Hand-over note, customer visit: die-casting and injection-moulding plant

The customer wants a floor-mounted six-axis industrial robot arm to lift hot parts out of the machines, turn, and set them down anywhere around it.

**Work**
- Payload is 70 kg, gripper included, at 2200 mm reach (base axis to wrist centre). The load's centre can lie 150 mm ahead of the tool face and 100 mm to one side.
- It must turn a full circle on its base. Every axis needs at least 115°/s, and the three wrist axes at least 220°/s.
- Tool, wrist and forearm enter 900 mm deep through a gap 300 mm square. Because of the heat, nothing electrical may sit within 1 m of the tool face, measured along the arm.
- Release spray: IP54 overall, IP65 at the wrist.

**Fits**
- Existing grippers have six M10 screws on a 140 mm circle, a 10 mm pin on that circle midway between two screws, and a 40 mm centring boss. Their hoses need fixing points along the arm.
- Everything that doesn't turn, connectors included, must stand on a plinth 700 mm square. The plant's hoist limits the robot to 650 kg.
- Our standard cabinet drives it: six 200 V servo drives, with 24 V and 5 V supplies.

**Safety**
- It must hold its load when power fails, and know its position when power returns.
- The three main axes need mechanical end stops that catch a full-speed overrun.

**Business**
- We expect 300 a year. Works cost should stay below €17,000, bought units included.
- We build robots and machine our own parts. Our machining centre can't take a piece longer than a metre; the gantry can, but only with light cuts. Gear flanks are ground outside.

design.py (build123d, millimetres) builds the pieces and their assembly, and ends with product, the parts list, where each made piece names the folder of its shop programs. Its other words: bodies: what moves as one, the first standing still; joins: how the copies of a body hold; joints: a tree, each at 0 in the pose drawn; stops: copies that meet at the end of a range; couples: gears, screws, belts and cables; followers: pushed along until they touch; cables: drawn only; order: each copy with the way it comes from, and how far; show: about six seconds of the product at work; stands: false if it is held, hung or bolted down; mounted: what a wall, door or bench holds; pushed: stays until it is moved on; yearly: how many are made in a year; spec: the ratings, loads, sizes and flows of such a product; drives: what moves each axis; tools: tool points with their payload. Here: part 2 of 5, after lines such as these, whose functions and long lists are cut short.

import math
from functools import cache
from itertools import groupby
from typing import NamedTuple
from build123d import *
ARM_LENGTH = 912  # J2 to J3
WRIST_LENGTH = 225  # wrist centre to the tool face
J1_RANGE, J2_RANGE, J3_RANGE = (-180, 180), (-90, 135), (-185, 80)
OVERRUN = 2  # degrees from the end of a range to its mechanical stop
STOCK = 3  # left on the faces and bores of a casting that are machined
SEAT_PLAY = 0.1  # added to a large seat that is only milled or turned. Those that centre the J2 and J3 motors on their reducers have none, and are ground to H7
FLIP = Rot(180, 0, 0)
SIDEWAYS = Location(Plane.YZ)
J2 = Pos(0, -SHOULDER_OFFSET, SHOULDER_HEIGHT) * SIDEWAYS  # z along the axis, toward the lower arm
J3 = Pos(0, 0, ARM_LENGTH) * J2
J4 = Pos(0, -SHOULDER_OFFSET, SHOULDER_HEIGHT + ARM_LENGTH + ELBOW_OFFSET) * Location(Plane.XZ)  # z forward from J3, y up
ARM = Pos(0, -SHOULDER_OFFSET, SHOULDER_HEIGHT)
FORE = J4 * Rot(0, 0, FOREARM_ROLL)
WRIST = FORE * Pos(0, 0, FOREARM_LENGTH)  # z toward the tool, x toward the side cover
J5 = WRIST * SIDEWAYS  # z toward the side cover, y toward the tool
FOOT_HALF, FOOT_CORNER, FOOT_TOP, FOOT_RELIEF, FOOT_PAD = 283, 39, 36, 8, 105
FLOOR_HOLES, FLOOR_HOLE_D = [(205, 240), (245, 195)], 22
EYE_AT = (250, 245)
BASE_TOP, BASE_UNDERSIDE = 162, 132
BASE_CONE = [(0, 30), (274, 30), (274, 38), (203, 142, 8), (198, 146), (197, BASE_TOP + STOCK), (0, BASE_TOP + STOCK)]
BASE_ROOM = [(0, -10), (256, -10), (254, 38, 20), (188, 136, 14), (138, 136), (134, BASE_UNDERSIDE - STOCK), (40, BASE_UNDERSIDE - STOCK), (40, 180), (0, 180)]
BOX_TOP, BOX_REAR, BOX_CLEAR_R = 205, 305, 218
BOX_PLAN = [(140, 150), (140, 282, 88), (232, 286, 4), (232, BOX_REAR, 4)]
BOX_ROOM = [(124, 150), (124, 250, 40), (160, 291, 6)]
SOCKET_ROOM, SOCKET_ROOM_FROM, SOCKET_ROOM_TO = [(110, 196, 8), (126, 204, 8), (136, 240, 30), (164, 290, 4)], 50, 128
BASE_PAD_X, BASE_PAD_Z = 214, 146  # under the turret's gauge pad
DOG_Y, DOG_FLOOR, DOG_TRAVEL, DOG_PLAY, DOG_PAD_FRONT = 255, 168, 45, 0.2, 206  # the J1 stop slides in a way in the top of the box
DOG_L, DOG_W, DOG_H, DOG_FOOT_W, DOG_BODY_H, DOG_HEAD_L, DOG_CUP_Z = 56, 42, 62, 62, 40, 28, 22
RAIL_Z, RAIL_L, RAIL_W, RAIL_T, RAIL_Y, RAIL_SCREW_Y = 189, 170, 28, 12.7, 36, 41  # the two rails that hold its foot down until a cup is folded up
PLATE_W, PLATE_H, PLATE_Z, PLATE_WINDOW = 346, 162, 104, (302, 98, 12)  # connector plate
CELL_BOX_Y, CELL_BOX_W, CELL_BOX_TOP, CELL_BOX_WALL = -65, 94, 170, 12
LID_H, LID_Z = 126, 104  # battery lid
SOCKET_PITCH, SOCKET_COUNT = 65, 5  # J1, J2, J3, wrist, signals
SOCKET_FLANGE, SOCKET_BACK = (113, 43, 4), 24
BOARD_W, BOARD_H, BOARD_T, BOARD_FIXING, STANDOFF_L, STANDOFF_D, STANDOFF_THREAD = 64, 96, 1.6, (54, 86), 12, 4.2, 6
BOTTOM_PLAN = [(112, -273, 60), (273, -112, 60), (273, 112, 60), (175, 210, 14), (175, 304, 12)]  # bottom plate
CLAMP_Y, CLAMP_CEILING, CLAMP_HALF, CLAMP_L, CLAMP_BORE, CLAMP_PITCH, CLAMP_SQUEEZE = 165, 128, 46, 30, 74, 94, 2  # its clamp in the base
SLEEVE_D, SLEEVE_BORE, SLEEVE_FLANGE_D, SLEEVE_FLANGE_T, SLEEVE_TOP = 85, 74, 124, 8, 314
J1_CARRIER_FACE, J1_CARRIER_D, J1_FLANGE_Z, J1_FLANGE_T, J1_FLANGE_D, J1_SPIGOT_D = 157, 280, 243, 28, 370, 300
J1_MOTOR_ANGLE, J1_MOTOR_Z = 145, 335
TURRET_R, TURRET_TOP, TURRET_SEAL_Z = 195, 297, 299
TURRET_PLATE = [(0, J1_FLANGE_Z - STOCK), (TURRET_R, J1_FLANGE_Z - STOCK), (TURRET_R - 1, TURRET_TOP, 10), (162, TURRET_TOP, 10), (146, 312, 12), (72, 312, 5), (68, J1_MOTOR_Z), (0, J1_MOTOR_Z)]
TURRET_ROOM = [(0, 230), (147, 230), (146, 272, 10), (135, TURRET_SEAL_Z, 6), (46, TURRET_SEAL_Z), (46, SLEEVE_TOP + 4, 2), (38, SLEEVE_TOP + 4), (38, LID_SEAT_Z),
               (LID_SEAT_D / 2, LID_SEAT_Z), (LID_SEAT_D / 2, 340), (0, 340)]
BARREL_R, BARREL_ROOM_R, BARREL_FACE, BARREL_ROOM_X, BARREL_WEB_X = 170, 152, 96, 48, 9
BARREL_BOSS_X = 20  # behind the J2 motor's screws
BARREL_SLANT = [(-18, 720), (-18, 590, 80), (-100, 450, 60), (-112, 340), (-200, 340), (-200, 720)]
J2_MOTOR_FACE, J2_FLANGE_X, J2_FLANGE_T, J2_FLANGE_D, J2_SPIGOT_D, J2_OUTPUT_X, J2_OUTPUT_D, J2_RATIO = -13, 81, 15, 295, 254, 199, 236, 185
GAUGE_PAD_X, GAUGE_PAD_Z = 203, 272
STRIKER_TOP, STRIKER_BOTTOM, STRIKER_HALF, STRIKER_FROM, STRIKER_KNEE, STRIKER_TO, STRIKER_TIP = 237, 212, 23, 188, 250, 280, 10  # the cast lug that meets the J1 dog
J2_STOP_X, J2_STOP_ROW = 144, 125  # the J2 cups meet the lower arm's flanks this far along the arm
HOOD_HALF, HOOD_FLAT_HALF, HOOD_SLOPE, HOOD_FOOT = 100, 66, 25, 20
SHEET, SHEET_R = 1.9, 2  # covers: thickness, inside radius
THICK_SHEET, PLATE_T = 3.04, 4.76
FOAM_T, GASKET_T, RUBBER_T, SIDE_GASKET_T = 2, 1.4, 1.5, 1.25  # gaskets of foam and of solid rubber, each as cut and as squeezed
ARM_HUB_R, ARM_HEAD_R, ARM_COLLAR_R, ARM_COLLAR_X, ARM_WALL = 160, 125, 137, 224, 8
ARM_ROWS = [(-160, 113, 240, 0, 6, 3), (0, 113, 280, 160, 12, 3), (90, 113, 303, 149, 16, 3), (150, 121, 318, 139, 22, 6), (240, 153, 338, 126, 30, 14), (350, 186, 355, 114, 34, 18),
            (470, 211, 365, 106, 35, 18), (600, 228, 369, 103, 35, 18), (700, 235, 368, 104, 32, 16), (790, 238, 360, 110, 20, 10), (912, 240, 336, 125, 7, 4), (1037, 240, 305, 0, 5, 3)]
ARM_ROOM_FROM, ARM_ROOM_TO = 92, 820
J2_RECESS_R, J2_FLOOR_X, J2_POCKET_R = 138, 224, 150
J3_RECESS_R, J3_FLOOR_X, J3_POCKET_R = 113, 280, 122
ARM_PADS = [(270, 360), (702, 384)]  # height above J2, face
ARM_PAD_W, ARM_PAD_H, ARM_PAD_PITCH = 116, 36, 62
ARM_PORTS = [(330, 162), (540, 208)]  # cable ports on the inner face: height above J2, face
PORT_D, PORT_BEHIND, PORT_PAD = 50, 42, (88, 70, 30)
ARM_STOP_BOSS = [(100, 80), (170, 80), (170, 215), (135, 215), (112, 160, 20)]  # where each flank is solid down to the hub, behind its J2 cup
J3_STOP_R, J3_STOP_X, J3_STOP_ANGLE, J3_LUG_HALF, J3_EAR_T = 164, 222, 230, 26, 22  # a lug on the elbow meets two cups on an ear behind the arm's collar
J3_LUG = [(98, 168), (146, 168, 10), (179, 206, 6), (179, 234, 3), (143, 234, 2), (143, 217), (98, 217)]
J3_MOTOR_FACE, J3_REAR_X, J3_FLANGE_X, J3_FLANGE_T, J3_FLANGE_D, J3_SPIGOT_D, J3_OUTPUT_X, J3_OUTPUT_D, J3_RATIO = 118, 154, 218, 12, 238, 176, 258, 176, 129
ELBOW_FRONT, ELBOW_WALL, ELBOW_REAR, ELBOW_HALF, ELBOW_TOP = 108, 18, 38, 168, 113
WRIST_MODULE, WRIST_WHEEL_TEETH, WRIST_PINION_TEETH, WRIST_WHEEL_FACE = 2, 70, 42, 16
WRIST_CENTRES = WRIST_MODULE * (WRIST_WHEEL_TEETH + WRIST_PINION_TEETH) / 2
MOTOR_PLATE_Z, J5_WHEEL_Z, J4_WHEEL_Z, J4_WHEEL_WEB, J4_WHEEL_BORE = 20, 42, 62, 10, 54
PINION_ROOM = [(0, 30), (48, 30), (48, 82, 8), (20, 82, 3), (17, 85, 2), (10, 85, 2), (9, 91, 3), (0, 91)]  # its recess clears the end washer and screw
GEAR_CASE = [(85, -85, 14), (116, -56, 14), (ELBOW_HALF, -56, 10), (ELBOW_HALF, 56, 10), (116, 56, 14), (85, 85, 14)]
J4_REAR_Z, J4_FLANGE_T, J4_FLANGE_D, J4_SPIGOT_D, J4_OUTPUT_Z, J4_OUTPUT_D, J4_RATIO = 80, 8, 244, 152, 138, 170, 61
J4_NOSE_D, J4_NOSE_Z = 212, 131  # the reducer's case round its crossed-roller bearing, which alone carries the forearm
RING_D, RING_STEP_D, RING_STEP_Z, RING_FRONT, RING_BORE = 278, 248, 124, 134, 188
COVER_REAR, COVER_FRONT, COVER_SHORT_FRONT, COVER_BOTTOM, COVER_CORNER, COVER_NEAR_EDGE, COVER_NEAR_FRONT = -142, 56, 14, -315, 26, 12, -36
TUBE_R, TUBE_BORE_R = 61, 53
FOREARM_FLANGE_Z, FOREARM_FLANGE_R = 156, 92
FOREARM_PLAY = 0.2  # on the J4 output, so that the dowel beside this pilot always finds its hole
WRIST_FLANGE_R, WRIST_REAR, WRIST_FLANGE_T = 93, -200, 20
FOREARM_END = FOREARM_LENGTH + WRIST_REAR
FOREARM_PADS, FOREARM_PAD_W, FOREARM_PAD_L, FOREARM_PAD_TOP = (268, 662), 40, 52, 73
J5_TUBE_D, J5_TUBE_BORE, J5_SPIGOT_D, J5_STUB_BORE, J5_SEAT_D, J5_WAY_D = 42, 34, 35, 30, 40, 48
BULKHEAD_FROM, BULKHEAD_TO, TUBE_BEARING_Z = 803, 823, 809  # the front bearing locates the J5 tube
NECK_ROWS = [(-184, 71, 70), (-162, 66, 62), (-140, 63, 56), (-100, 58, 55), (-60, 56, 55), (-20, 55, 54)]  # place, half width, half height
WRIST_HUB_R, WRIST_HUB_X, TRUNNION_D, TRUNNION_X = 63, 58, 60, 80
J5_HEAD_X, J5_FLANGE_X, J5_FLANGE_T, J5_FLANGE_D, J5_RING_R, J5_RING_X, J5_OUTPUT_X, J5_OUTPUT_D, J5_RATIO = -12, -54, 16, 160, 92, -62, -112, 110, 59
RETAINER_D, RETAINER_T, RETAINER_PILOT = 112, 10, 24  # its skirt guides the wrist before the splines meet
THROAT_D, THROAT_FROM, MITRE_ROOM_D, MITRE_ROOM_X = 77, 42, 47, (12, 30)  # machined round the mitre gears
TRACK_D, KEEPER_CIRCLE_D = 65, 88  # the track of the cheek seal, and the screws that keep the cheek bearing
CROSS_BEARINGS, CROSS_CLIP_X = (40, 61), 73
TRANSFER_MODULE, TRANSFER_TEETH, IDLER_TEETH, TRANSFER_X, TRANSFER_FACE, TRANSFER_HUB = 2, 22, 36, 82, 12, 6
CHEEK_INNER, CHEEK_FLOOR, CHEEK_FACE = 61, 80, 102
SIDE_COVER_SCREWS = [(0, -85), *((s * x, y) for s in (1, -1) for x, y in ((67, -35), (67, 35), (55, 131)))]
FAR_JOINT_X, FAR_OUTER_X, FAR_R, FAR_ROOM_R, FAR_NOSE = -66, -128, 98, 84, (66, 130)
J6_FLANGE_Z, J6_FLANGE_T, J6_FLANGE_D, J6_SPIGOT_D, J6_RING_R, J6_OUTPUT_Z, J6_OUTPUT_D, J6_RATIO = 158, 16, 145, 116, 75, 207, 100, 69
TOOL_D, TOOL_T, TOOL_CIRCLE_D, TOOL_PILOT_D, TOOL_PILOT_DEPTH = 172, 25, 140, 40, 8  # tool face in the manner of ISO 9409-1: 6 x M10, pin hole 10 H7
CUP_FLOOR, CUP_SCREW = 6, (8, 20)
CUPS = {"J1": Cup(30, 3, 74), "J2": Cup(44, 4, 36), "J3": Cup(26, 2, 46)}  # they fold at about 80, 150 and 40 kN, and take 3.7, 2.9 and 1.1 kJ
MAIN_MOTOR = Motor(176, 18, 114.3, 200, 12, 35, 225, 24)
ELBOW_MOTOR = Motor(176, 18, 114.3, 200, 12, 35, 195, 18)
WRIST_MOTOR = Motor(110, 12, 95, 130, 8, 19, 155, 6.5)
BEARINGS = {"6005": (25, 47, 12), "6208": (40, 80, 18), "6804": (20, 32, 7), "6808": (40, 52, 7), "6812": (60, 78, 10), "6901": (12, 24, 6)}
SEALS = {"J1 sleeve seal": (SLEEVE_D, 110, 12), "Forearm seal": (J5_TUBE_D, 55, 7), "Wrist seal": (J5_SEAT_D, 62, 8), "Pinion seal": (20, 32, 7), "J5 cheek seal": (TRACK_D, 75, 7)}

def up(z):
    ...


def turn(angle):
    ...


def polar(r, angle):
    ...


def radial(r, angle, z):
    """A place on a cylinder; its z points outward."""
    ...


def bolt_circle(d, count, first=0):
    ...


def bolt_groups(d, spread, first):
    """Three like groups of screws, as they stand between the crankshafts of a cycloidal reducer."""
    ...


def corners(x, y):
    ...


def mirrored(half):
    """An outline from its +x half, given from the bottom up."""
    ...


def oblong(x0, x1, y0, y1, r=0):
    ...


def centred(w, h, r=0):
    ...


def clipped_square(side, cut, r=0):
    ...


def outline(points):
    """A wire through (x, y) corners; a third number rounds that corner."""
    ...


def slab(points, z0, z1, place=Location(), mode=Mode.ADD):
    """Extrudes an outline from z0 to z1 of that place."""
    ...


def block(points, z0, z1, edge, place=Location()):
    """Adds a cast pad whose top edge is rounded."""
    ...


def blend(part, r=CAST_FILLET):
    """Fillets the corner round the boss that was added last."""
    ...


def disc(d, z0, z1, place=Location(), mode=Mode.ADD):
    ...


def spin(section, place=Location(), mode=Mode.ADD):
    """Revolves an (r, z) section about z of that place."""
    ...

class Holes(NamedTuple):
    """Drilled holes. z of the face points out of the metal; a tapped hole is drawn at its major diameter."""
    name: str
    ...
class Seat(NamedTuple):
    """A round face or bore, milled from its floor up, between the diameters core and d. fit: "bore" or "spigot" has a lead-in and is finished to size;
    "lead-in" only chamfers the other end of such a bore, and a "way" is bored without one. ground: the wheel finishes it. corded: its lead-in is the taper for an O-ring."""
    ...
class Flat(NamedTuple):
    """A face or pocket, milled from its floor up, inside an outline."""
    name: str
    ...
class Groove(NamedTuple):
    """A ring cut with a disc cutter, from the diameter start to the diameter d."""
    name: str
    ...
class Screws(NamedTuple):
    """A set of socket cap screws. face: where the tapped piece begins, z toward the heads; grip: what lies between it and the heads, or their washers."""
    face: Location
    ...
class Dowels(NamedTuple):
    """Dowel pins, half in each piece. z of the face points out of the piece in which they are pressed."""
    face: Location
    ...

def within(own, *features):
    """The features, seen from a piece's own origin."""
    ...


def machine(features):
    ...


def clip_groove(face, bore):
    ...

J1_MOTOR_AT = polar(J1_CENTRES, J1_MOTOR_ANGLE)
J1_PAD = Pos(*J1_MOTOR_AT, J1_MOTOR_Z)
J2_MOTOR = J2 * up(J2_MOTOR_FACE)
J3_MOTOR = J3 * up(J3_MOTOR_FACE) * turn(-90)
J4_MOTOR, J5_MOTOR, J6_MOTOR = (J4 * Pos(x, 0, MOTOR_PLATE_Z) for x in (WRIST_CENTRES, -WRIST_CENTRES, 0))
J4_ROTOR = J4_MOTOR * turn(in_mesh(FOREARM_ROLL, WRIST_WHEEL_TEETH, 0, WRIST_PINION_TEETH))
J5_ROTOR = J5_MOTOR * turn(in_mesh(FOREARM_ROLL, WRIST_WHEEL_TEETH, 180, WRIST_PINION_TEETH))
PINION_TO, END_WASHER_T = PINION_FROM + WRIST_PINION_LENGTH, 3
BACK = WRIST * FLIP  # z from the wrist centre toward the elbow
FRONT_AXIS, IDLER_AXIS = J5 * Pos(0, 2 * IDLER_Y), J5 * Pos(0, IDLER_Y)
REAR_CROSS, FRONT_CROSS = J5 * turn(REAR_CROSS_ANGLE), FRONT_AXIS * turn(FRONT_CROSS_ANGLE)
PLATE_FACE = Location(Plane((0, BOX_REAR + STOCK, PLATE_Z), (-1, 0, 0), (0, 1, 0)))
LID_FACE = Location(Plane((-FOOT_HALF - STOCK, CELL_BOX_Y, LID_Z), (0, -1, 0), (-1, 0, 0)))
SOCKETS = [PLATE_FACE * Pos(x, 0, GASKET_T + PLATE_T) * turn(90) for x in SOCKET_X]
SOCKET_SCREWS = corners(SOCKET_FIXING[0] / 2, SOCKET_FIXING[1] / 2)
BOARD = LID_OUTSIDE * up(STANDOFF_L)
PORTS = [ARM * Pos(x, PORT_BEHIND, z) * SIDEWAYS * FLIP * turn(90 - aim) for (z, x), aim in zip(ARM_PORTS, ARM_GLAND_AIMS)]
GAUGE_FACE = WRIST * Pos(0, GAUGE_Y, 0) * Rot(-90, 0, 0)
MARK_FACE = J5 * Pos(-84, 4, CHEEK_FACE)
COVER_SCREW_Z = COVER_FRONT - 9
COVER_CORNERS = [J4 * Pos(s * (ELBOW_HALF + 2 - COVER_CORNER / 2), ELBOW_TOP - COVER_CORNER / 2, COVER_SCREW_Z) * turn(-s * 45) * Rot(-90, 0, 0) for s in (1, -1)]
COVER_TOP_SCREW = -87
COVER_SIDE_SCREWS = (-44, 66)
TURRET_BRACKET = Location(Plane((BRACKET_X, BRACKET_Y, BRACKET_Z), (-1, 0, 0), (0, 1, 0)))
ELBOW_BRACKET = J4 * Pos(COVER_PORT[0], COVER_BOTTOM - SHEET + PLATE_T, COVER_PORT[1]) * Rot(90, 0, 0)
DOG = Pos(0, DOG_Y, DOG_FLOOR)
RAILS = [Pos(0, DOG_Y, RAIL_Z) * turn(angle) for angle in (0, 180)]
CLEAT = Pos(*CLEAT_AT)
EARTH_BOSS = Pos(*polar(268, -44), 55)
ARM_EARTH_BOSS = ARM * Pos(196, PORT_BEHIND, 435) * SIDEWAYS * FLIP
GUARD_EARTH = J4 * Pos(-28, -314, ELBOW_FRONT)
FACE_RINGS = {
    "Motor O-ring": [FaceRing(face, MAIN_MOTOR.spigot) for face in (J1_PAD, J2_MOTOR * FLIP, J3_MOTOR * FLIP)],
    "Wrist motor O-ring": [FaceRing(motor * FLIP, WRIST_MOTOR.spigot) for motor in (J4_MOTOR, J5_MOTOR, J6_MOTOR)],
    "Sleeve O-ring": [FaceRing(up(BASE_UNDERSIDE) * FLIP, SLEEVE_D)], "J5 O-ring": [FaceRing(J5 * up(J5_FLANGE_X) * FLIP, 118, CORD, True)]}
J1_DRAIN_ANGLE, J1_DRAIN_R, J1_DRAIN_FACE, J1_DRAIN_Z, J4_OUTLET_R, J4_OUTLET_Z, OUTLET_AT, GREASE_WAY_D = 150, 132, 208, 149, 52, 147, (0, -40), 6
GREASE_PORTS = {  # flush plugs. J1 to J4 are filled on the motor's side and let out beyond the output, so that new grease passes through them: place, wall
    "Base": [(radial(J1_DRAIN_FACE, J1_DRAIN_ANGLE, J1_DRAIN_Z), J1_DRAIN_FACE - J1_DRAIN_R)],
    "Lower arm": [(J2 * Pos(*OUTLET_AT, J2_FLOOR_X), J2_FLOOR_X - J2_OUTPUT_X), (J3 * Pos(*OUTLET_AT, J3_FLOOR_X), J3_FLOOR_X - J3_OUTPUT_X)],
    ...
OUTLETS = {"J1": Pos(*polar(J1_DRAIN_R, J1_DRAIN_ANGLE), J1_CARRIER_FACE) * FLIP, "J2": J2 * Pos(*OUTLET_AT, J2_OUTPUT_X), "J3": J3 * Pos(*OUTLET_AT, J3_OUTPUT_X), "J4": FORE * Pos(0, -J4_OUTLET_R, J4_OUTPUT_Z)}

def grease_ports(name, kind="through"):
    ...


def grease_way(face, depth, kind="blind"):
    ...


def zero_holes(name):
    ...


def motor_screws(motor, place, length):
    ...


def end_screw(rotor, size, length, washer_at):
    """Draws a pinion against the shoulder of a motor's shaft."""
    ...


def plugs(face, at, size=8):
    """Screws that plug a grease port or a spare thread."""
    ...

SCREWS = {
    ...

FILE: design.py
    "J2 case screw": Screws(J2 * up(J2_FLANGE_X), bolt_circle(276, 18, 10), 12, 35, J2_FLANGE_T),
    "J2 outer screw": Screws(J2 * up(J2_OUTPUT_X), bolt_groups(206, (-37.5, -22.5, -7.5, 7.5, 22.5, 37.5), 90), 12, 45, J2_FLOOR_X - J2_OUTPUT_X),
    "J2 inner screw": Screws(J2 * up(J2_OUTPUT_X), bolt_groups(146, (-14, 14), 90), 16, 50, J2_FLOOR_X - J2_OUTPUT_X),
    "J2 motor screw": motor_screws(MAIN_MOTOR, J2_MOTOR, 35),
    "J2 hood screw": Screws(J2_MOTOR * FLIP, [(s * (HOOD_HALF + 12), y) for y in (-34, 30) for s in (1, -1)], 5, 10, SHEET),
    "Barrel thread plug": plugs(Pos(78, -194, 716) * Location(Plane.XZ), [(0, 0)], 10),
    "J2 grease plug": plugs(Pos(44, -174, 742), [(0, 0)]),
    "J3 case screw": Screws(J3 * up(J3_FLANGE_X), bolt_circle(222, 16, 11.25), 10, 30, J3_FLANGE_T),
    "J3 outer screw": Screws(J3 * up(J3_OUTPUT_X), bolt_groups(146, (-32, -16, 0, 16, 32), 90), 10, 40, J3_FLOOR_X - J3_OUTPUT_X),
    "J3 inner screw": Screws(J3 * up(J3_OUTPUT_X), bolt_groups(94, (-20, 20), 90), 12, 40, J3_FLOOR_X - J3_OUTPUT_X),
    "J3 adapter screw": Screws(J3 * up(J3_REAR_X) * FLIP, bolt_circle(150, 8, 22.5), 8, 40, 27),
    "J3 motor screw": motor_screws(ELBOW_MOTOR, J3_MOTOR, 35),
    "J4 ring screw": Screws(J4 * up(ELBOW_FRONT), bolt_circle(229, 8, 9), 8, 40, RING_FRONT - ELBOW_FRONT),
    "J4 wheel screw": Screws(FORE * up(J4_WHEEL_Z + WRIST_WHEEL_FACE) * FLIP, bolt_circle(65, 6), 5, 20, J4_WHEEL_WEB),
    "Motor plate screw": Screws(J4 * up(ELBOW_REAR) * FLIP, [*corners(69, 68), *corners(160, 33)], 6, 25, 11),
    "J4 motor screw": motor_screws(WRIST_MOTOR, J4_MOTOR, 22),
    "J5 motor screw": motor_screws(WRIST_MOTOR, J5_MOTOR, 22),
    "J6 motor screw": motor_screws(WRIST_MOTOR, J6_MOTOR, 22),
    "J4 pinion screw": end_screw(J4_ROTOR, 6, 20, PINION_TO),
    "J5 pinion screw": end_screw(J5_ROTOR, 6, 20, PINION_TO),
    "J4 grease plug": plugs(J4 * Pos(ELBOW_HALF + 2, 0, 76) * SIDEWAYS, [(4, 0), (-30, 0)]),
    "Cover near screw": Screws(COVER_CORNERS[0], [(0, 0)], 5, 10, SHEET),
    "Cover far screw": Screws(COVER_CORNERS[1], [(0, 0)], 5, 10, SHEET),
    "Cover top screw": Screws(J4 * Pos(COVER_TOP_SCREW, ELBOW_TOP, COVER_SCREW_Z) * Rot(-90, 0, 0), [(0, 0)], 5, 10, SHEET),
    "Cover side screw": Screws(J4 * Pos(-ELBOW_HALF - 2, 0, COVER_SCREW_Z) * SIDEWAYS * FLIP, [(y, 0) for y in COVER_SIDE_SCREWS], 5, 10, SHEET),
    "Guard screw": Screws(J4 * up(ELBOW_FRONT), [(-56, -156), (42, -156)], 6, 16, THICK_SHEET),
    "Earth screw": Screws(GUARD_EARTH, [(0, 0)], 6, 10, THICK_SHEET),
    "Forearm screw": Screws(FORE * up(J4_OUTPUT_Z), bolt_circle(145, 8, 22.5), 10, 35, FOREARM_FLANGE_Z - J4_OUTPUT_Z, True),
    "Wrist screw": Screws(WRIST * up(WRIST_REAR), bolt_circle(165, 16), 10, 40, WRIST_FLANGE_T, True),
    "Retainer screw": Screws(BACK * up(-WRIST_REAR), bolt_circle(97, 4, 45), 5, 20, RETAINER_T),
    "J5 case screw": Screws(J5 * up(J5_FLANGE_X), [polar(71, -9 + 18 * k) for k in range(12)], 6, 50, J5_HEAD_X - J5_FLANGE_X, True),
    "J5 output screw": Screws(J5 * up(J5_OUTPUT_X) * FLIP, bolt_groups(80, (-22, 22), 90), 10, 30, 14, True),
    "Cheek screw": Screws(J5 * up(FAR_JOINT_X) * FLIP, [(x, -113) for x in (-33, -11, 11, 33)], 8, 70, 53, True),
    "Keeper screw": Screws(J5 * up(CHEEK_FLOOR), bolt_circle(KEEPER_CIRCLE_D, 3, 30), 5, 12, 1.5),
    "Rear gear screw": Screws(REAR_CROSS * up(TRANSFER_X + TRANSFER_FACE), [(0, 0)], 5, 12, 1.5),
    "Front gear screw": Screws(FRONT_CROSS * up(TRANSFER_X + TRANSFER_FACE), [(0, 0)], 5, 12, 1.5),
    "Idler screw": Screws(IDLER_AXIS * up(TRANSFER_X + TRANSFER_FACE), [(0, 0)], 5, 12, 1.5),
    "Side cover screw": Screws(J5 * up(CHEEK_FACE), SIDE_COVER_SCREWS, 5, 16, SIDE_GASKET_T + PLATE_T),
    "Mark screw": Screws(MARK_FACE, [(0, -13), (0, 13)], 4, 8, SHEET),
    "J6 grease plug": plugs(WRIST * Pos(88, 71, 101) * Rot(-90, 0, 0), [(0, 0)], 6),
    "Gauge screw": Screws(GAUGE_FACE, [(-57, -104), (-57, -127)], 4, 10, PLATE_T),
    "J6 case screw": Screws(WRIST * up(J6_FLANGE_Z), bolt_circle(133, 16), 6, 25, J6_FLANGE_T),
    "Tool flange screw": Screws(WRIST * up(J6_OUTPUT_Z), bolt_groups(76, (-22, 22), 90), 8, 20, 9),
    "Connector plate screw": Screws(PLATE_FACE, [(x, y) for x in (-162, 0, 162) for y in (-72, 72)], 6, 16, GASKET_T + PLATE_T),
    "Bottom plate screw": Screws(up(FOOT_RELIEF) * FLIP, [*(polar(276 if k % 2 else 265, 22.5 * k) for k in range(-2, 11)), *((x, -298) for x in (-150, -50, 50, 150))], 4, 10, GASKET_T + SHEET),
    "Battery lid screw": Screws(LID_FACE, corners(41, 57), 5, 12, GASKET_T + THICK_SHEET),
    "Power socket screw": Screws(SOCKETS[0], [(x, y - k * SOCKET_PITCH) for k in range(SOCKET_COUNT - 1) for x, y in SOCKET_SCREWS], 4, 10, GASKET_T + SOCKET_FLANGE[2]),
    "Signal socket screw": Screws(SOCKETS[-1], SOCKET_SCREWS, 4, 10, GASKET_T + SOCKET_FLANGE[2]),
    "Board screw": Screws(BOARD, corners(BOARD_FIXING[0] / 2, BOARD_FIXING[1] / 2), 3, 6, BOARD_T),
}
DOWELS = {
    "Motor plate dowel": Dowels(J4 * up(ELBOW_REAR) * FLIP, [(-87, 62), (87, -62)], 6, 16),
    "Forearm dowel": Dowels(FORE * up(J4_OUTPUT_Z) * FLIP, [(72.5, 0)], 8, 32),
    "Wrist dowel": Dowels(WRIST * up(WRIST_REAR), [polar(66, 11.25)], 8, 20),
    "Cheek dowel": Dowels(J5 * up(FAR_JOINT_X) * FLIP, [(-52, -112), (52, -112)], 8, 20),
    "J5 output dowel": Dowels(J5 * up(J5_OUTPUT_X) * FLIP, [polar(40, 30)], 10, 20),
    "Tool flange dowel": Dowels(WRIST * up(J6_OUTPUT_Z), [polar(38, 30)], 8, 16),
}
EYES = Screws(up(FOOT_TOP), corners(*EYE_AT), 12, 20.5, 0)
EYE_COLLAR, EYE_RING, EYE_HEIGHT = 30, 54, 53  # DIN 580
TOOL_HOLES = [Holes("M10 tool threads", WRIST * up(WRIST_LENGTH), bolt_circle(TOOL_CIRCLE_D, 6), 10, TOOL_T, "through", TOOL_T),
              Holes("tool pin hole", WRIST * up(WRIST_LENGTH), [(0, TOOL_CIRCLE_D / 2)], 10, 12, "reamed")]


# ================================================================ castings: each as poured, then what is machined from it
# The foundry delivers the aluminium ones solution-treated and aged to T6, and the iron ones stress-relieved. Its furnaces aren't in the routes
DOG_WAY = (2 * (DOG_TRAVEL + CUPS["J1"].length - CUP_FLOOR) + DOG_L, DOG_FOOT_W + 2 * DOG_PLAY, 15)


@cache
def base_casting():
    pad = FOOT_HALF - FOOT_PAD
    with BuildPart() as part:
        block(clipped_square(2 * FOOT_HALF, FOOT_CORNER, 8), FOOT_RELIEF, FOOT_TOP + 2, 3)
        slab(mirrored(BOTTOM_PLAN), FOOT_RELIEF - STOCK, FOOT_RELIEF + 1)
        for k in range(4):
            slab([(pad, pad + 36), (pad + 36, pad), (FOOT_HALF, pad), (FOOT_HALF, FOOT_HALF - FOOT_CORNER, 8), (FOOT_HALF - FOOT_CORNER, FOOT_HALF, 8), (pad, FOOT_HALF)], -STOCK, FOOT_RELIEF, turn(90 * k))
        with BuildPart():
            block(mirrored(BOX_PLAN), FOOT_RELIEF, BOX_TOP, 3)
            slab(oblong(-FOOT_HALF, -150, CELL_BOX_Y - CELL_BOX_W / 2, CELL_BOX_Y + CELL_BOX_W / 2), FOOT_TOP - 6, CELL_BOX_TOP)
            spin([(0, 146), (BOX_CLEAR_R - 2, 146, 6), (BOX_CLEAR_R, 220), (0, 220)], mode=Mode.SUBTRACT)
        spin(BASE_CONE)
        slab(centred(PLATE_W, PLATE_H, 6), -STOCK - 1, STOCK, PLATE_FACE)
        slab(centred(CELL_BOX_W - 2, LID_H, 4), -STOCK - 1, STOCK, LID_FACE)
        spin([(0, -20), (13, -20), (12, 0, 2), (0, 0)], EARTH_BOSS)
        blend(part, 3)
        block(centred(44, 40, 5), 180, BASE_PAD_X, 3, up(BASE_PAD_Z - 6) * SIDEWAYS)
        slab(centred(28, 8, 3), -2.5, 4, radial(198, -45, 153), Mode.SUBTRACT)
        spin([(0, -20), (11, -20), (10, 0, 2), (0, 0)], GREASE_PORTS["Base"][0][0])
        slab(oblong(-RAIL_L / 2 - 4, RAIL_L / 2 + 4, DOG_PAD_FRONT, DOG_Y, 6), 140, RAIL_Z + STOCK)
        slab(centred(DOG_WAY[0] - 2 * STOCK, DOG_WAY[1] - 2 * STOCK, DOG_WAY[2]), STOCK, 60, DOG, Mode.SUBTRACT)
        slab(centred(RAIL_L + 2 - 2 * STOCK, 130), STOCK, 40, RAILS[0], Mode.SUBTRACT)
        spin(BASE_ROOM, mode=Mode.SUBTRACT)
        slab(mirrored(BOX_ROOM), -10, 128, mode=Mode.SUBTRACT)
        slab(mirrored(SOCKET_ROOM), SOCKET_ROOM_FROM, SOCKET_ROOM_TO, mode=Mode.SUBTRACT)
        slab(mirrored([(132, BOX_CLEAR_R + 14, 8), SOCKET_ROOM[-1]]), SOCKET_ROOM_TO - 1, DOG_FLOOR - 12, mode=Mode.SUBTRACT)
        slab(centred(*PLATE_WINDOW), -20, 10, PLATE_FACE, Mode.SUBTRACT)
        slab(centred(CELL_BOX_W - 2 * CELL_BOX_WALL, LID_H - 2 * CELL_BOX_WALL, 4), -66, 10, LID_FACE, Mode.SUBTRACT)
        slab(oblong(-30, 30, -46, 14, 8), -130, -60, LID_FACE, Mode.SUBTRACT)
        slab(centred(CLAMP_PITCH + 26, CLAMP_L + 4, 6), CLAMP_CEILING, 140, Pos(0, CLAMP_Y))
    return part.part


FLOOR_BOLTS = [c for p in FLOOR_HOLES for c in corners(*p)]
FLOOR_BOLT_HOLES = Holes("floor bolt holes", up(FOOT_TOP), FLOOR_BOLTS, FLOOR_HOLE_D, FOOT_TOP)
BASE_FOOT_CUTS = [
    Flat("feet", FLIP, centred(2 * FOOT_HALF + 20, 2 * FOOT_HALF + 20, 10), STOCK + 1),
    Flat("bottom plate face", up(FOOT_RELIEF) * Rot(0, 180, 0), mirrored([(x + 1, y + math.copysign(1, y), r) for x, y, r in BOTTOM_PLAN]), STOCK + 0.5),
    SCREWS["Bottom plate screw"].tapped(),
    Holes("spot faces", up(FOOT_TOP + 2), FLOOR_BOLTS, 38, 2, "flat"),
    Holes("eye seats", up(FOOT_TOP + 2), EYES.at, EYE_COLLAR + 2, 2, "flat"),
    EYES.tapped(), SCREWS["Base earth screw"].tapped()]
BASE_CUTS = [
    Seat("face for the J1 screws", up(BASE_UNDERSIDE) * FLIP, 274, STOCK + 0.5, 70),
    Seat("top face", up(BASE_TOP), 410, STOCK + 0.5, 70),
    Seat("J1 carrier seat", up(J1_CARRIER_FACE), J1_CARRIER_D + SEAT_PLAY, BASE_TOP - J1_CARRIER_FACE, 70, "bore"),
    Seat("sleeve bore", up(BASE_UNDERSIDE - 1), SLEEVE_D, J1_CARRIER_FACE - BASE_UNDERSIDE + 1, 0, "bore"),
    SCREWS["J1 carrier screw"].clear(from_behind=True),
    FACE_RINGS["Sleeve O-ring"][0].seat(), SCREWS["Sleeve screw"].tapped(), SCREWS["Inner earth screw"].tapped(),
    Flat("connector face", PLATE_FACE, centred(PLATE_W + 20, PLATE_H + 20, 10), STOCK + 1),
    SCREWS["Connector plate screw"].tapped(),
    Flat("lid face", LID_FACE, centred(CELL_BOX_W + 20, LID_H + 20, 10), STOCK + 1),
    SCREWS["Battery lid screw"].tapped(),
    Flat("rail seats", RAILS[0], centred(RAIL_L + 2, 130, 10), BOX_TOP - RAIL_Z),
    Flat("way of the stop dog", DOG, centred(*DOG_WAY), BOX_TOP - DOG_FLOOR),
    SCREWS["Rail screw"].tapped(),
]
BASE_JIG = [FLOOR_BOLT_HOLES, SCREWS["Clamp screw"].tapped(), grease_way(OUTLETS["J1"] * FLIP, J1_CARRIER_FACE - J1_DRAIN_Z), *grease_ports("Base", "blind"), *zero_holes("Base")]


def make_base():
    with BuildPart() as part:
        add(base_casting())
        machine([*BASE_FOOT_CUTS, *BASE_CUTS, *BASE_JIG])
    return part.part


def arm_row(z):
    """The lower arm's row at any height, on curves that pass through ARM_ROWS without overshoot; round each hub it follows a circle."""
    k = max(i for i, row in enumerate(ARM_ROWS[:-1]) if row[0] <= z)

    def slope(i, column):
        rates = [(b[column] - a[column]) / (b[0] - a[0]) for a, b in zip(ARM_ROWS[max(i - 1, 0):], ARM_ROWS[max(i, 1):i + 2])]
        return 2 * rates[0] * rates[-1] / (rates[0] + rates[-1]) if rates[0] * rates[-1] > 0 else 0

    a, b = ARM_ROWS[k:k + 2]
    h = b[0] - a[0]
    t = (z - a[0]) / h
    row = [(1 + 2 * t) * (1 - t) ** 2 * a[c] + t * (1 - t) ** 2 * h * slope(k, c) + t * t * (3 - 2 * t) * b[c] + t * t * (t - 1) * h * slope(k + 1, c) for c in range(1, 6)]
    if z < 0:
        row[2] = math.sqrt(ARM_HUB_R ** 2 - z ** 2)
    if z > ARM_LENGTH:
        row[2] = math.sqrt(ARM_HEAD_R ** 2 - (z - ARM_LENGTH) ** 2)
    return row


def j2_cup_seat(limit):
    """Where the cup stands that the lower arm's flank meets just beyond that limit of J2."""
    side = math.copysign(1, limit)
    taper = math.degrees(math.atan(arm_row(J2_STOP_ROW - 0.5)[2] - arm_row(J2_STOP_ROW + 0.5)[2]))
    return J2 * turn(limit + side * OVERRUN) * Pos(-side * arm_row(J2_STOP_ROW)[2], J2_STOP_ROW) * radial(-CUPS["J2"].length, 90 - side * (90 + taper), J2_STOP_X)


def j3_cup_seat(limit):
    """Where the cup stands that the elbow's lug meets just beyond that limit of J3; its y lies along J3."""
    side = math.copysign(1, limit)
    return J3 * turn(J3_STOP_ANGLE + limit + side * OVERRUN) * Pos(J3_STOP_R, 0) * radial(-J3_LUG_HALF - CUPS["J3"].length, -side * 90, J3_STOP_X)


CUP_SEATS = {"J1": [DOG * radial(DOG_L / 2 - CUP_FLOOR, angle, DOG_CUP_Z) for angle in (0, 180)], "J2": list(map(j2_cup_seat, J2_RANGE)), "J3": list(map(j3_cup_seat, J3_RANGE))}


def cup_screw(seat):
    return Screws(seat, [(0, 0)], *CUP_SCREW, CUP_FLOOR)


def lands(axis, *across):
    """Points across the seats of an axis's two cups and so far behind them, as y and z."""
    return [tuple((seat * Pos(x, 0, -behind)).position)[1:] for seat, points in zip(CUP_SEATS[axis], across) for x, behind in points]


J2_LAND, J3_LAND = (CUPS[axis].d / 2 + 2 for axis in ("J2", "J3"))

J2_STOP_BLOCK = [(20, 278), *((*p, 2) for p in lands("J2", *[[(-J2_LAND, 0), (J2_LAND, 0)]] * 2)), (-142, 278, 8)]
J3_EAR, J3_EAR_ROOT = (lands("J3", [(inner, 0), (-J3_LAND, 0), (-J3_LAND, 14)], [(J3_LAND, 14), (J3_LAND, 0), (-inner, 0)]) for inner in (J3_LAND, 56))


@cache
def turret_casting():
    with BuildPart() as part:
        spin(TURRET_PLATE)
        with BuildPart():
            spin([(0, -115), (BARREL_R, -115), (BARREL_R, BARREL_FACE + STOCK), (0, BARREL_FACE + STOCK)], J2)
            slab(BARREL_SLANT, -100, 400, Location(Plane.XZ), Mode.SUBTRACT)
        pedestal = [outline(oblong(-96, 92, y0, y1, 22)).moved(up(z)) for z, y0, y1 in ((285, -164, -66), (315, -172, -66), (345, -190, -64), (385, -232, -58), (430, -250, -50))]
        with BuildPart():
            add(Solid.make_loft(pedestal))
            slab([(-150, 313, 8), (-82, 313, 8), (-76, 384, 6), (-122, 366), (-172, 356, 5)], -120, 72, SIDEWAYS, Mode.SUBTRACT)
        slab([(-90, 290), (150, 290), (150, 304), (20, 370, 160), (-16, 520), (-90, 520)], 72, 90, SIDEWAYS)
        block([(94, 142, 4), (170, 56, 6), (204, 56, 8), (204, 154, 5), (94, 154, 4)], 281, TURRET_TOP + 2, 3)
        blend(part)
        block(oblong(146, 178, 140, 151, 4), TURRET_TOP, 309, 2)
        disc(132, 252, J1_MOTOR_Z - 10, Pos(*J1_MOTOR_AT))
        blend(part)
        slab([(-94, -122, 10), (6, -122, 10), (6, -86, 8), (92, -86, 14), (92, 92, 14), (20, 122, 10), (-94, 122, 10)], -26, STOCK, J1_PAD)
        block(oblong(40, 62, -206, -184, 4), 226, 262, 3)
        blend(part, 3)
        with BuildPart():
            slab(mirrored([(STRIKER_HALF, -STRIKER_TO, 3), (STRIKER_HALF, -226, 30), (38, -STRIKER_FROM)]), STRIKER_BOTTOM, STRIKER_TOP + 8)
            slab([(-STRIKER_FROM, STRIKER_BOTTOM, 3), (-STRIKER_FROM, STRIKER_TOP + 8), (-224, STRIKER_TOP + 8), (-224, STRIKER_TOP, 5), (-STRIKER_TO, STRIKER_TOP, 2), (-STRIKER_TO, STRIKER_TOP - STRIKER_TIP, 2),
                  (-STRIKER_KNEE, STRIKER_BOTTOM, 10)], -40, 40, SIDEWAYS, Mode.INTERSECT)
        block(mirrored([(28, -224, 10), (38, -STRIKER_FROM, 6)]), STRIKER_TOP - 4, 284, 5)
        block(oblong(-27, 27, -200, -160, 6), 250, 304, 5)
        slab(centred(100, 36, 6), 180, GAUGE_PAD_X + STOCK, up(GAUGE_PAD_Z) * SIDEWAYS)
        block(oblong(32, 94, -194, -154, 4), 690, 742, 3)
        blend(part)
        slab(J2_STOP_BLOCK, J2_STOP_X - J2_LAND, J2_STOP_X + J2_LAND, SIDEWAYS)
        spin([(0, -74), (15, -74), (12, 0, 2), (0, 0)], CLEAT)
        blend(part, 3)
        slab(centred(76, 44, 8), -24, 0, TURRET_BRACKET)
        spin([(0, -130), (BARREL_ROOM_R + 2, -130), (BARREL_ROOM_R, J2_MOTOR_FACE - STOCK), (54, J2_MOTOR_FACE - STOCK), (54, BARREL_WEB_X), (BARREL_ROOM_R, BARREL_WEB_X, 8), (BARREL_ROOM_R, BARREL_ROOM_X, 8),
              (J2_SPIGOT_D / 2 - STOCK, BARREL_ROOM_X), (J2_SPIGOT_D / 2 - STOCK, J2_FLANGE_X + STOCK), (J2_FLANGE_D / 2 - 2, J2_FLANGE_X + STOCK), (J2_FLANGE_D / 2 - 2, 110), (0, 110)], J2, Mode.SUBTRACT)
        for x, y in SCREWS["J2 motor screw"].at:
            spin([(0, 0), (17, 0), (15, BARREL_BOSS_X, 4), (0, BARREL_BOSS_X)], J2 * Pos(x, y))
        spin(TURRET_ROOM, mode=Mode.SUBTRACT)
        spin([(0, 265), (44, 265, 6), (54, 312), (54, 345), (0, 345)], Pos(*J1_MOTOR_AT), Mode.SUBTRACT)
    return part.part


TURRET_CUTS = [
    Seat("J1 flange face", up(J1_FLANGE_Z) * FLIP, J1_FLANGE_D + 4, STOCK + 0.5, 280),
    Seat("J1 spigot seat", up(J1_FLANGE_Z + 15) * FLIP, J1_SPIGOT_D + SEAT_PLAY, 15, 270, "bore", corded=True),
    Seat("sleeve seal seat", up(TURRET_SEAL_Z + SEALS["J1 sleeve seal"][2]) * FLIP, *SEALS["J1 sleeve seal"][1:], 80, "bore"),
    SCREWS["J1 case screw"].tapped(),
    Flat("J1 motor face", J1_PAD, oblong(-102, 98, -87.5, 130, 10), STOCK + 0.5),
    Flat("hood face", J1_PAD, oblong(-102, 13, -130, -76, 10), STOCK + 0.5),
    *FACE_RINGS["Motor O-ring"][0].pilot("J1 motor seat", 12, 90, SEAT_PLAY),
    SCREWS["J1 motor screw"].tapped(),
    SCREWS["J1 hood screw"].tapped(),
    Seat("barrel face", J2 * up(BARREL_FACE), 2 * BARREL_R + 6, STOCK + 0.5, 280),
    Seat("J2 flange face", J2 * up(J2_FLANGE_X), J2_FLANGE_D + 2, BARREL_FACE - J2_FLANGE_X, 240),
    Seat("J2 spigot seat", J2 * up(BARREL_ROOM_X - 2), J2_SPIGOT_D, J2_FLANGE_X - BARREL_ROOM_X + 2, 230, "bore", ground=True, corded=True),
    Seat("J2 motor seat", J2_MOTOR * up(-1), MAIN_MOTOR.spigot, BARREL_WEB_X - J2_MOTOR_FACE + 1, 90, "bore", ground=True),
    SCREWS["J2 case screw"].tapped(),
    Flat("gauge pad", Pos(GAUGE_PAD_X, 0, GAUGE_PAD_Z) * SIDEWAYS, centred(120, 56, 10), STOCK + 0.5),
    Holes("M8 gauge threads", Pos(GAUGE_PAD_X, 0, GAUGE_PAD_Z) * SIDEWAYS, [(-32, 0), (32, 0)], 8, 17, "blind", 14),
    Seat("J2 motor face", J2_MOTOR * FLIP, 272, STOCK + 0.5, 100),
    *(cut._replace(fit="lead-in") if cut.fit else cut for cut in FACE_RINGS["Motor O-ring"][1].pilot("J2 motor seat", 8, 90)),
    SCREWS["J2 motor screw"].tapped(),
    SCREWS["J2 hood screw"].tapped(),
]
TURRET_JIG = [SCREWS["J1 grease plug"].tapped(13), SCREWS["Lug plug"].tapped(18), SCREWS["Barrel thread plug"].tapped(),
              Holes("grease passage", SCREWS["J2 grease plug"].face, [(0, 0)], 8, 68, "through", 13), *zero_holes("Turret"),
              SCREWS["Insert plate screw"].tapped(), SCREWS["Turret bracket screw"].tapped(), SCREWS["Cleat screw"].tapped(), *(cup_screw(seat).tapped() for seat in CUP_SEATS["J2"]),
              Holes("M5 thread", Pos(51, -206, 252) * Location(Plane.XZ), [(0, 0)], 5, 12, "blind", 9)]


def make_turret():
    with BuildPart() as part:
        add(turret_casting())
        machine(TURRET_CUTS + TURRET_JIG)
    return part.part


def arm_loft(heights, wall=0):
    wires = []
    for z in heights:
        inner, outer, half, outer_r, inner_r = arm_row(z)
        x0, x1, y, r0, r1 = inner + wall, outer - wall, half - wall, max(inner_r - wall, 8) if wall else inner_r, max(outer_r - wall, 8) if wall else outer_r
        wires.append(outline([(x0, -y, r0), (x1, -y, r1), (x1, y, r1), (x0, y, r0)]).moved(up(z)))
    return Solid.make_loft(wires)


@cache
def lower_arm_casting():
    shoulder, elbow = ARM.inverse() * J2, ARM.inverse() * J3
    heights = [*(-ARM_HUB_R * math.cos(math.radians(a)) for a in range(6, 90, 12)), *range(0, ARM_LENGTH - 20, 35), *(ARM_LENGTH + ARM_HEAD_R * math.sin(math.radians(a)) for a in range(0, 90, 14))]
    with BuildPart() as part:
        add(arm_loft(heights))
        spin([(0, ARM_COLLAR_X), (ARM_COLLAR_R, ARM_COLLAR_X, 2), (ARM_COLLAR_R - 1, 256, 60), (ARM_HEAD_R - 6, 304), (0, 304)], elbow)
        for z, face in ARM_PADS:
            slab(centred(ARM_PAD_W, ARM_PAD_H, 10), face - 30, face + STOCK, up(z) * SIDEWAYS)
            blend(part)
        for port in PORTS:
            slab(centred(*PORT_PAD), -44, STOCK, ARM.inverse() * port)
            blend(part)
        slab([(*p, 3) for p in J3_EAR], J3_STOP_X - 14, ARM_COLLAR_X, ARM.inverse() * SIDEWAYS)
        slab([(*p, 3) for p in J3_EAR_ROOT], ARM_COLLAR_X - 2, ARM_COLLAR_X + J3_EAR_T, ARM.inverse() * SIDEWAYS)
        with BuildPart(mode=Mode.SUBTRACT):
            add(arm_loft([ARM_ROOM_FROM + k * (ARM_ROOM_TO - ARM_ROOM_FROM) / 14 for k in range(15)], ARM_WALL))
            for hub, pocket, recess, floor in ((shoulder, J2_POCKET_R, J2_RECESS_R, J2_FLOOR_X), (elbow, J3_POCKET_R, J3_RECESS_R, J3_FLOOR_X)):
                spin([(0, 100), (pocket + ARM_WALL, 100), (pocket + ARM_WALL, floor - 16), (recess + ARM_WALL + 2, floor), (recess + ARM_WALL + 2, 400), (0, 400)], hub, Mode.SUBTRACT)
            for side in (1, -1):
                slab([(side * y, *rest) for y, *rest in ARM_STOP_BOSS], 100, J2_OUTPUT_X, SIDEWAYS, Mode.SUBTRACT)
        spin([(0, -22), (13, -22), (12, 0, 2), (0, 0)], ARM.inverse() * ARM_EARTH_BOSS)
        for hub, recess, floor, land, pocket, output in ((shoulder, J2_RECESS_R, J2_FLOOR_X, 118, J2_POCKET_R, J2_OUTPUT_X), (elbow, J3_RECESS_R, J3_FLOOR_X, 88, J3_POCKET_R, J3_OUTPUT_X)):
            spin([(0, floor + STOCK), (land, floor + STOCK), (land + 2, floor - 3), (recess - 2, floor - 3, 6), (recess + 2, floor + 150), (0, floor + 150)], hub, Mode.SUBTRACT)
            spin([(0, 100), (pocket + 0.5, 100), (pocket, output - 6, 5), (0, output - 6)], hub, Mode.SUBTRACT)
        slab(oblong(240, 292, -48, 48, 22), 100, 180, mode=Mode.SUBTRACT)
        slab(oblong(292, 340, -46, 46, 22), ARM_LENGTH - 150, ARM_LENGTH - 80, mode=Mode.SUBTRACT)
        for z, face in ARM_PORTS:
            disc(PORT_D - 2 * STOCK, face - 10, face + 50, Pos(0, PORT_BEHIND, z) * SIDEWAYS, Mode.SUBTRACT)
    return part.part


ARM_CUTS = within(
    ARM,
    Seat("J2 output seat", J2 * up(J2_OUTPUT_X) * FLIP, J2_OUTPUT_D + SEAT_PLAY, 6, 0, "bore"),
    Seat("face for the J2 screws", J2 * up(J2_FLOOR_X), 246, STOCK + 0.5),
    *(Flat("clamp pad", ARM * Pos(face, 0, z) * SIDEWAYS, centred(ARM_PAD_W + 20, ARM_PAD_H + 20, 10), STOCK + 0.5) for z, face in ARM_PADS),
    *(cut for port in PORTS for cut in (Flat("cable port face", port, centred(PORT_PAD[0] + 12, PORT_PAD[1] + 12, 10), STOCK + 0.5), Seat("cable port", port * up(-36), PORT_D, 36))),
    Seat("J3 output seat", J3 * up(J3_OUTPUT_X) * FLIP, J3_OUTPUT_D + SEAT_PLAY, 6, 0, "bore"),
    Seat("face for the J3 screws", J3 * up(J3_FLOOR_X), 186, STOCK + 0.5))
ARM_JIG = within(
    ARM,
    *(SCREWS[f"{axis} {row} screw"].clear() for axis in ("J2", "J3") for row in ("outer", "inner")), SCREWS["Arm earth screw"].tapped(), *grease_ports("Lower arm"), *zero_holes("Lower arm"),
    SCREWS["Low gland screw"].tapped(), SCREWS["High gland screw"].tapped(), *(cup_screw(seat).tapped() for seat in CUP_SEATS["J3"]),
    *(Holes("M8 threads", ARM * Pos(face, 0, z) * SIDEWAYS, [(-ARM_PAD_PITCH / 2, 0), (ARM_PAD_PITCH / 2, 0)], 8, 16, "blind", 13) for z, face in ARM_PADS))


def make_lower_arm():
    with BuildPart() as part:
        add(lower_arm_casting())
        machine(ARM_CUTS + ARM_JIG)
    return part.part


SIDE_VIEW = Location(Plane((0, 0, 0), (0, 0, -1), (1, 0, 0)))  # x to the rear, y up
ELBOW_BUTTRESS = [(-ELBOW_REAR - 1, -30), (-62, -30), (-68, -46, 12), (-94, -68, 14), (-100, -140), (-ELBOW_REAR - 1, -100)]  # from the J3 collar to the gear case
# The buttress runs on as a deep rim round the motor plate, which takes the forearm's moment past the J4 pinion to the collar. Its flank is filled out for that
ELBOW_FLANK = [(206, -85), (206, 10, 60), (198, 60, 40), (188, 82, 10), (ELBOW_HALF + 1, 84)]
ELBOW_RIM = [(-70, 88), (86, 88, 12), (117, 59, 12), (ELBOW_HALF + 3, 59, 13), (ELBOW_HALF + 3, -59, 13), (117, -59, 12), (96, -79, 3), (96, -85), *ELBOW_FLANK, (142, 111), (-70, 111)]
ELBOW_RIM_TOP = [(90, 39), (112, 39, 36), (146, -34), (146, -80), (90, -80)]  # what is left out of its underside, seen from the top, so that a gusset remains
MOTOR_PLATE_SEAT = [(86, -87, 14), (117, -58, 12), (ELBOW_HALF + 2, -58, 11), (ELBOW_HALF + 2, 58, 11), (117, 58, 12), (86, 87, 14)]
ELBOW_RIM_SIDE = [(-ELBOW_REAR - 3, -100), (64, -100), (64, -40, 20), (34, 0, 60), (32, 84, 20), (14, 120), (-ELBOW_REAR - 3, 120)]


@cache
def elbow_casting():
    hub, back = J4.inverse() * J3, ELBOW_FRONT - ELBOW_WALL
    side = ELBOW_HALF + 2
    with BuildPart() as part:
        slab(mirrored(GEAR_CASE), ELBOW_REAR - STOCK, back + 1)
        slab(mirrored([(side, -56), (side, ELBOW_TOP - COVER_CORNER, 5), (side - COVER_CORNER, ELBOW_TOP, 5)]), ELBOW_REAR + 1, COVER_FRONT + 2)
        disc(RING_D + 2, back, ELBOW_FRONT + STOCK)
        slab([(-84, -190, 8), (108, -190, 6), (112, -208, 6), (side, -208, 6), (side, 70, 24), (128, 110, 20), (87, 110, 60), (62, 125), (40, 110), (-84, -60)], back, ELBOW_FRONT + STOCK)
        slab([(0, -85), (side, -85), (side, 68), (128, 108), (0, 108)], ELBOW_REAR + 2, back + 1)
        for x in (-70, 0, 70):
            slab(oblong(x - 7, x + 7, 70, ELBOW_TOP - 2), COVER_FRONT, back + 1)
        slab(oblong(144, side, -200, -40), ELBOW_REAR + 2, back + 1)
        slab(oblong(side - 4, 184, -73, -59, 3), 24, ELBOW_FRONT - 2)
        spin([(0, 143), (108, 143, 4), (110, 172, 16), (ARM_COLLAR_R, 194, 10), (ARM_COLLAR_R, J3_FLANGE_X + STOCK), (0, J3_FLANGE_X + STOCK)], hub)
        slab(oblong(-16, 34, -52, -30, 3), 178, 214, SIDE_VIEW)
        blend(part, 3)
        slab(ELBOW_BUTTRESS, side - 1, 206, SIDE_VIEW)
        with BuildPart():
            slab(ELBOW_RIM, -70, ELBOW_REAR + 3)
            slab(ELBOW_RIM_SIDE, -100, 220, SIDE_VIEW, Mode.INTERSECT)
            slab(ELBOW_RIM_TOP, 50, 100, Rot(90, 0, 0), Mode.SUBTRACT)
        slab([(side - 1, -85), *ELBOW_FLANK], ELBOW_REAR + 1, 66)
        slab(J3_LUG, -J3_LUG_HALF, J3_LUG_HALF, hub * turn(J3_STOP_ANGLE) * Location(Plane.XZ))
        slab(oblong(-42, 4, -8, 2, 3), 203, 210, SIDE_VIEW, Mode.SUBTRACT)
        slab(oblong(-44, 6, 17, 23, 2), 199, 210, SIDE_VIEW, Mode.SUBTRACT)
        slab(oblong(22, 68, 68, 124, 6), -44, 0, J4.inverse() * ELBOW_BRACKET)
        disc(J3_SPIGOT_D - 2 * STOCK, 100, 230, hub, Mode.SUBTRACT)
        disc(J4_SPIGOT_D - 2 * STOCK, 30, 120, mode=Mode.SUBTRACT)
        for x in (-WRIST_CENTRES, WRIST_CENTRES):
            spin(PINION_ROOM, Pos(x, 0), Mode.SUBTRACT)
    return part.part


ELBOW_CUTS = within(
    J4,
    Flat("motor plate face", J4 * up(ELBOW_REAR) * FLIP, mirrored(MOTOR_PLATE_SEAT), STOCK + 0.5),
    DOWELS["Motor plate dowel"].holes(),
    Flat("front face", J4 * up(ELBOW_FRONT), oblong(-150, 173, -216, 150, 10), 3 * STOCK),
    Seat("J4 spigot seat", J4 * up(ELBOW_REAR - 1), J4_SPIGOT_D + SEAT_PLAY, ELBOW_FRONT - ELBOW_REAR + 1, 120, "bore", corded=True),
    SCREWS["J4 ring screw"].tapped(), SCREWS["Guard screw"].tapped(ELBOW_WALL),
    Seat("J3 flange face", J3 * up(J3_FLANGE_X), 2 * ARM_COLLAR_R + 8, STOCK + 1, 160),
    Seat("J3 spigot seat", J3 * up(141), J3_SPIGOT_D, J3_FLANGE_X - 141, 150, "bore", ground=True, corded=True),
    SCREWS["J3 case screw"].tapped())
ELBOW_JIG = within(J4, SCREWS["J4 grease plug"].tapped(26), *(SCREWS[f"Cover {side} screw"].tapped() for side in ("near", "far", "top", "side")),
                   SCREWS["Motor plate screw"].tapped(), SCREWS["Elbow bracket screw"].tapped(), *zero_holes("Elbow housing"))


def make_elbow_housing():
    with BuildPart() as part:
        add(elbow_casting())
        machine(ELBOW_CUTS + ELBOW_JIG)
    return part.part


FOREARM_RIM_Z = J4_NOSE_Z + 1  # the rim is the pilot on the reducer's output
TUBE_CLIP = FORE * up(TUBE_BEARING_Z + BEARINGS["6808"][2])


@cache
def forearm_casting():
    rear, front, way = J4_OUTPUT_Z - STOCK, FOREARM_END + STOCK, J5_WAY_D / 2 - STOCK
    with BuildPart() as part:
        spin([(way, rear), (J4_OUTPUT_D / 2 - STOCK, rear), (J4_OUTPUT_D / 2 - STOCK, FOREARM_RIM_Z - STOCK), (FOREARM_FLANGE_R, FOREARM_RIM_Z - STOCK),
              (FOREARM_FLANGE_R, FOREARM_FLANGE_Z + STOCK), (TUBE_R + 1.5, FOREARM_FLANGE_Z + STOCK), (TUBE_R + 1.5, 228, 20), (TUBE_R, 240, 20),
              (TUBE_R, FOREARM_END - 58, 8), (70, FOREARM_END - 52, 4), (71, FOREARM_END - 30, 5), (WRIST_FLANGE_R, FOREARM_END - 28, 4), (WRIST_FLANGE_R, front), (TUBE_BORE_R, front),
              (TUBE_BORE_R, BULKHEAD_TO - 6, 6), (38, BULKHEAD_TO - 6, 4), (35, BULKHEAD_TO), (way, BULKHEAD_TO), (way, BULKHEAD_FROM), (TUBE_BORE_R, BULKHEAD_FROM + 2, 6),
              (TUBE_BORE_R, 330), (TUBE_BORE_R - 7, FOREARM_FLANGE_Z - 2, 10), (way, FOREARM_FLANGE_Z - 2)])
        for z in FOREARM_PADS:
            slab(centred(FOREARM_PAD_W, FOREARM_PAD_L, 6), TUBE_R - 6, FOREARM_PAD_TOP + STOCK, up(z) * Rot(-90, 0, 0))
            blend(part)
    return part.part


FOREARM_CUTS = within(
    FORE,
    Seat("rim face", FORE * up(FOREARM_RIM_Z) * FLIP, 2 * FOREARM_FLANGE_R + 8, STOCK + 1, 150),
    Seat("J4 output seat", FORE * up(J4_OUTPUT_Z) * FLIP, J4_OUTPUT_D + FOREARM_PLAY, J4_OUTPUT_Z - FOREARM_RIM_Z, 30, "bore"),
    Seat("way for the J5 tube", FORE * up(FOREARM_FLANGE_Z) * FLIP, J5_WAY_D, FOREARM_FLANGE_Z - J4_OUTPUT_Z),
    Seat("seal seat", FORE * up(J4_OUTPUT_Z + 8) * FLIP, SEALS["Forearm seal"][1], 8, 0, "bore"),
    Groove("face for the screws", FORE * up(FOREARM_FLANGE_Z + STOCK + 1) * FLIP, 2 * FOREARM_FLANGE_R + 4, 2 * TUBE_R + 5, STOCK + 1),
    SCREWS["Forearm screw"].clear(from_behind=True), DOWELS["Forearm dowel"].holes(through=FOREARM_FLANGE_Z - J4_OUTPUT_Z + 1),
    Seat("front face", WRIST * up(WRIST_REAR), 2 * WRIST_FLANGE_R + 8, STOCK + 1, 90),
    Seat("wrist pilot", WRIST * up(WRIST_REAR - RETAINER_PILOT - 2), RETAINER_D, RETAINER_PILOT + 2, 90, "bore"),
    Seat("way through the bulkhead", FORE * up(BULKHEAD_FROM - 1), J5_WAY_D, BULKHEAD_TO - BULKHEAD_FROM + 1),
    Seat("J5 tube bearing", FORE * up(TUBE_BEARING_Z), BEARINGS["6808"][1], BULKHEAD_TO - TUBE_BEARING_Z, 0, "bore"), clip_groove(TUBE_CLIP, BEARINGS["6808"][1]),
    SCREWS["Wrist screw"].tapped(), DOWELS["Wrist dowel"].holes(),
    *(cut for z in FOREARM_PADS for cut in (Flat("valve pad", FORE * Pos(0, FOREARM_PAD_TOP, z) * Rot(-90, 0, 0), centred(FOREARM_PAD_W + 20, FOREARM_PAD_L + 20, 10), STOCK + 0.5),
                                            Holes("M6 threads", FORE * Pos(0, FOREARM_PAD_TOP, z) * Rot(-90, 0, 0), [(0, -15), (0, 15)], 6, 14, "blind", 12))))
FOREARM_JIG = within(FORE, grease_way(OUTLETS["J4"] * FLIP, J4_OUTLET_Z - J4_OUTPUT_Z), *grease_ports("Forearm", "blind"), *zero_holes("Forearm"))


def make_forearm():
    with BuildPart() as part:
        add(forearm_casting())
        machine(FOREARM_CUTS + FOREARM_JIG)
    return part.part


@cache
def wrist_body_casting():
    ring = J5_RING_X - STOCK
    with BuildPart() as part:
        add(Solid.make_loft([Wire.make_ellipse(w, h, Plane.XY.offset(z)) for z, w, h in NECK_ROWS]))
        block(centred(26, 30, 6), 45, 57, 2, up(-80) * Rot(-90, 0, 0))
        disc(2 * WRIST_FLANGE_R, WRIST_REAR - STOCK, WRIST_REAR + WRIST_FLANGE_T + STOCK)
        spin([(0, ring), (J5_RING_R, ring), (J5_RING_R, -40, 5), (81, -34, 4), (80, J5_HEAD_X + 2, 2), (WRIST_HUB_R, J5_HEAD_X + 2, 2), (WRIST_HUB_R - 1, WRIST_HUB_X, 8),
              (42, WRIST_HUB_X), (40, WRIST_HUB_X + 1 + STOCK), (TRUNNION_D / 2 + STOCK, WRIST_HUB_X + 1 + STOCK), (TRUNNION_D / 2 + STOCK, TRUNNION_X + STOCK), (0, TRUNNION_X + STOCK)], SIDEWAYS)
        spin([(0, -80), (74, -80), (74, J5_FLANGE_X - STOCK), (50, J5_FLANGE_X - STOCK), (49, 34, 10), (19, 34), (19, 90), (0, 90)], SIDEWAYS, Mode.SUBTRACT)
        spin([(0, -210), (37, -210), (37, -172), (46, -164, 8), (46, -82, 8), (37, -74), (37, -THROAT_FROM - 4), (42, -THROAT_FROM, 3), (42, -31, 6), (30, -10), (0, -10)], mode=Mode.SUBTRACT)
    return part.part


def cross_shaft_bore(axis, mouth):
    """The seat of a cross shaft's two bearings, with its circlip groove and the way in for its mitre gear."""
    d = BEARINGS["6005"][1]
    return [Seat("cross shaft bearings", axis * up(CROSS_BEARINGS[0]), d, mouth - CROSS_BEARINGS[0], 0, "bore"), Seat("way in for the mitre gear", axis * up(MITRE_ROOM_X[1]), d - 3, CROSS_BEARINGS[0] - MITRE_ROOM_X[1]),
            clip_groove(axis * up(CROSS_CLIP_X), d)]
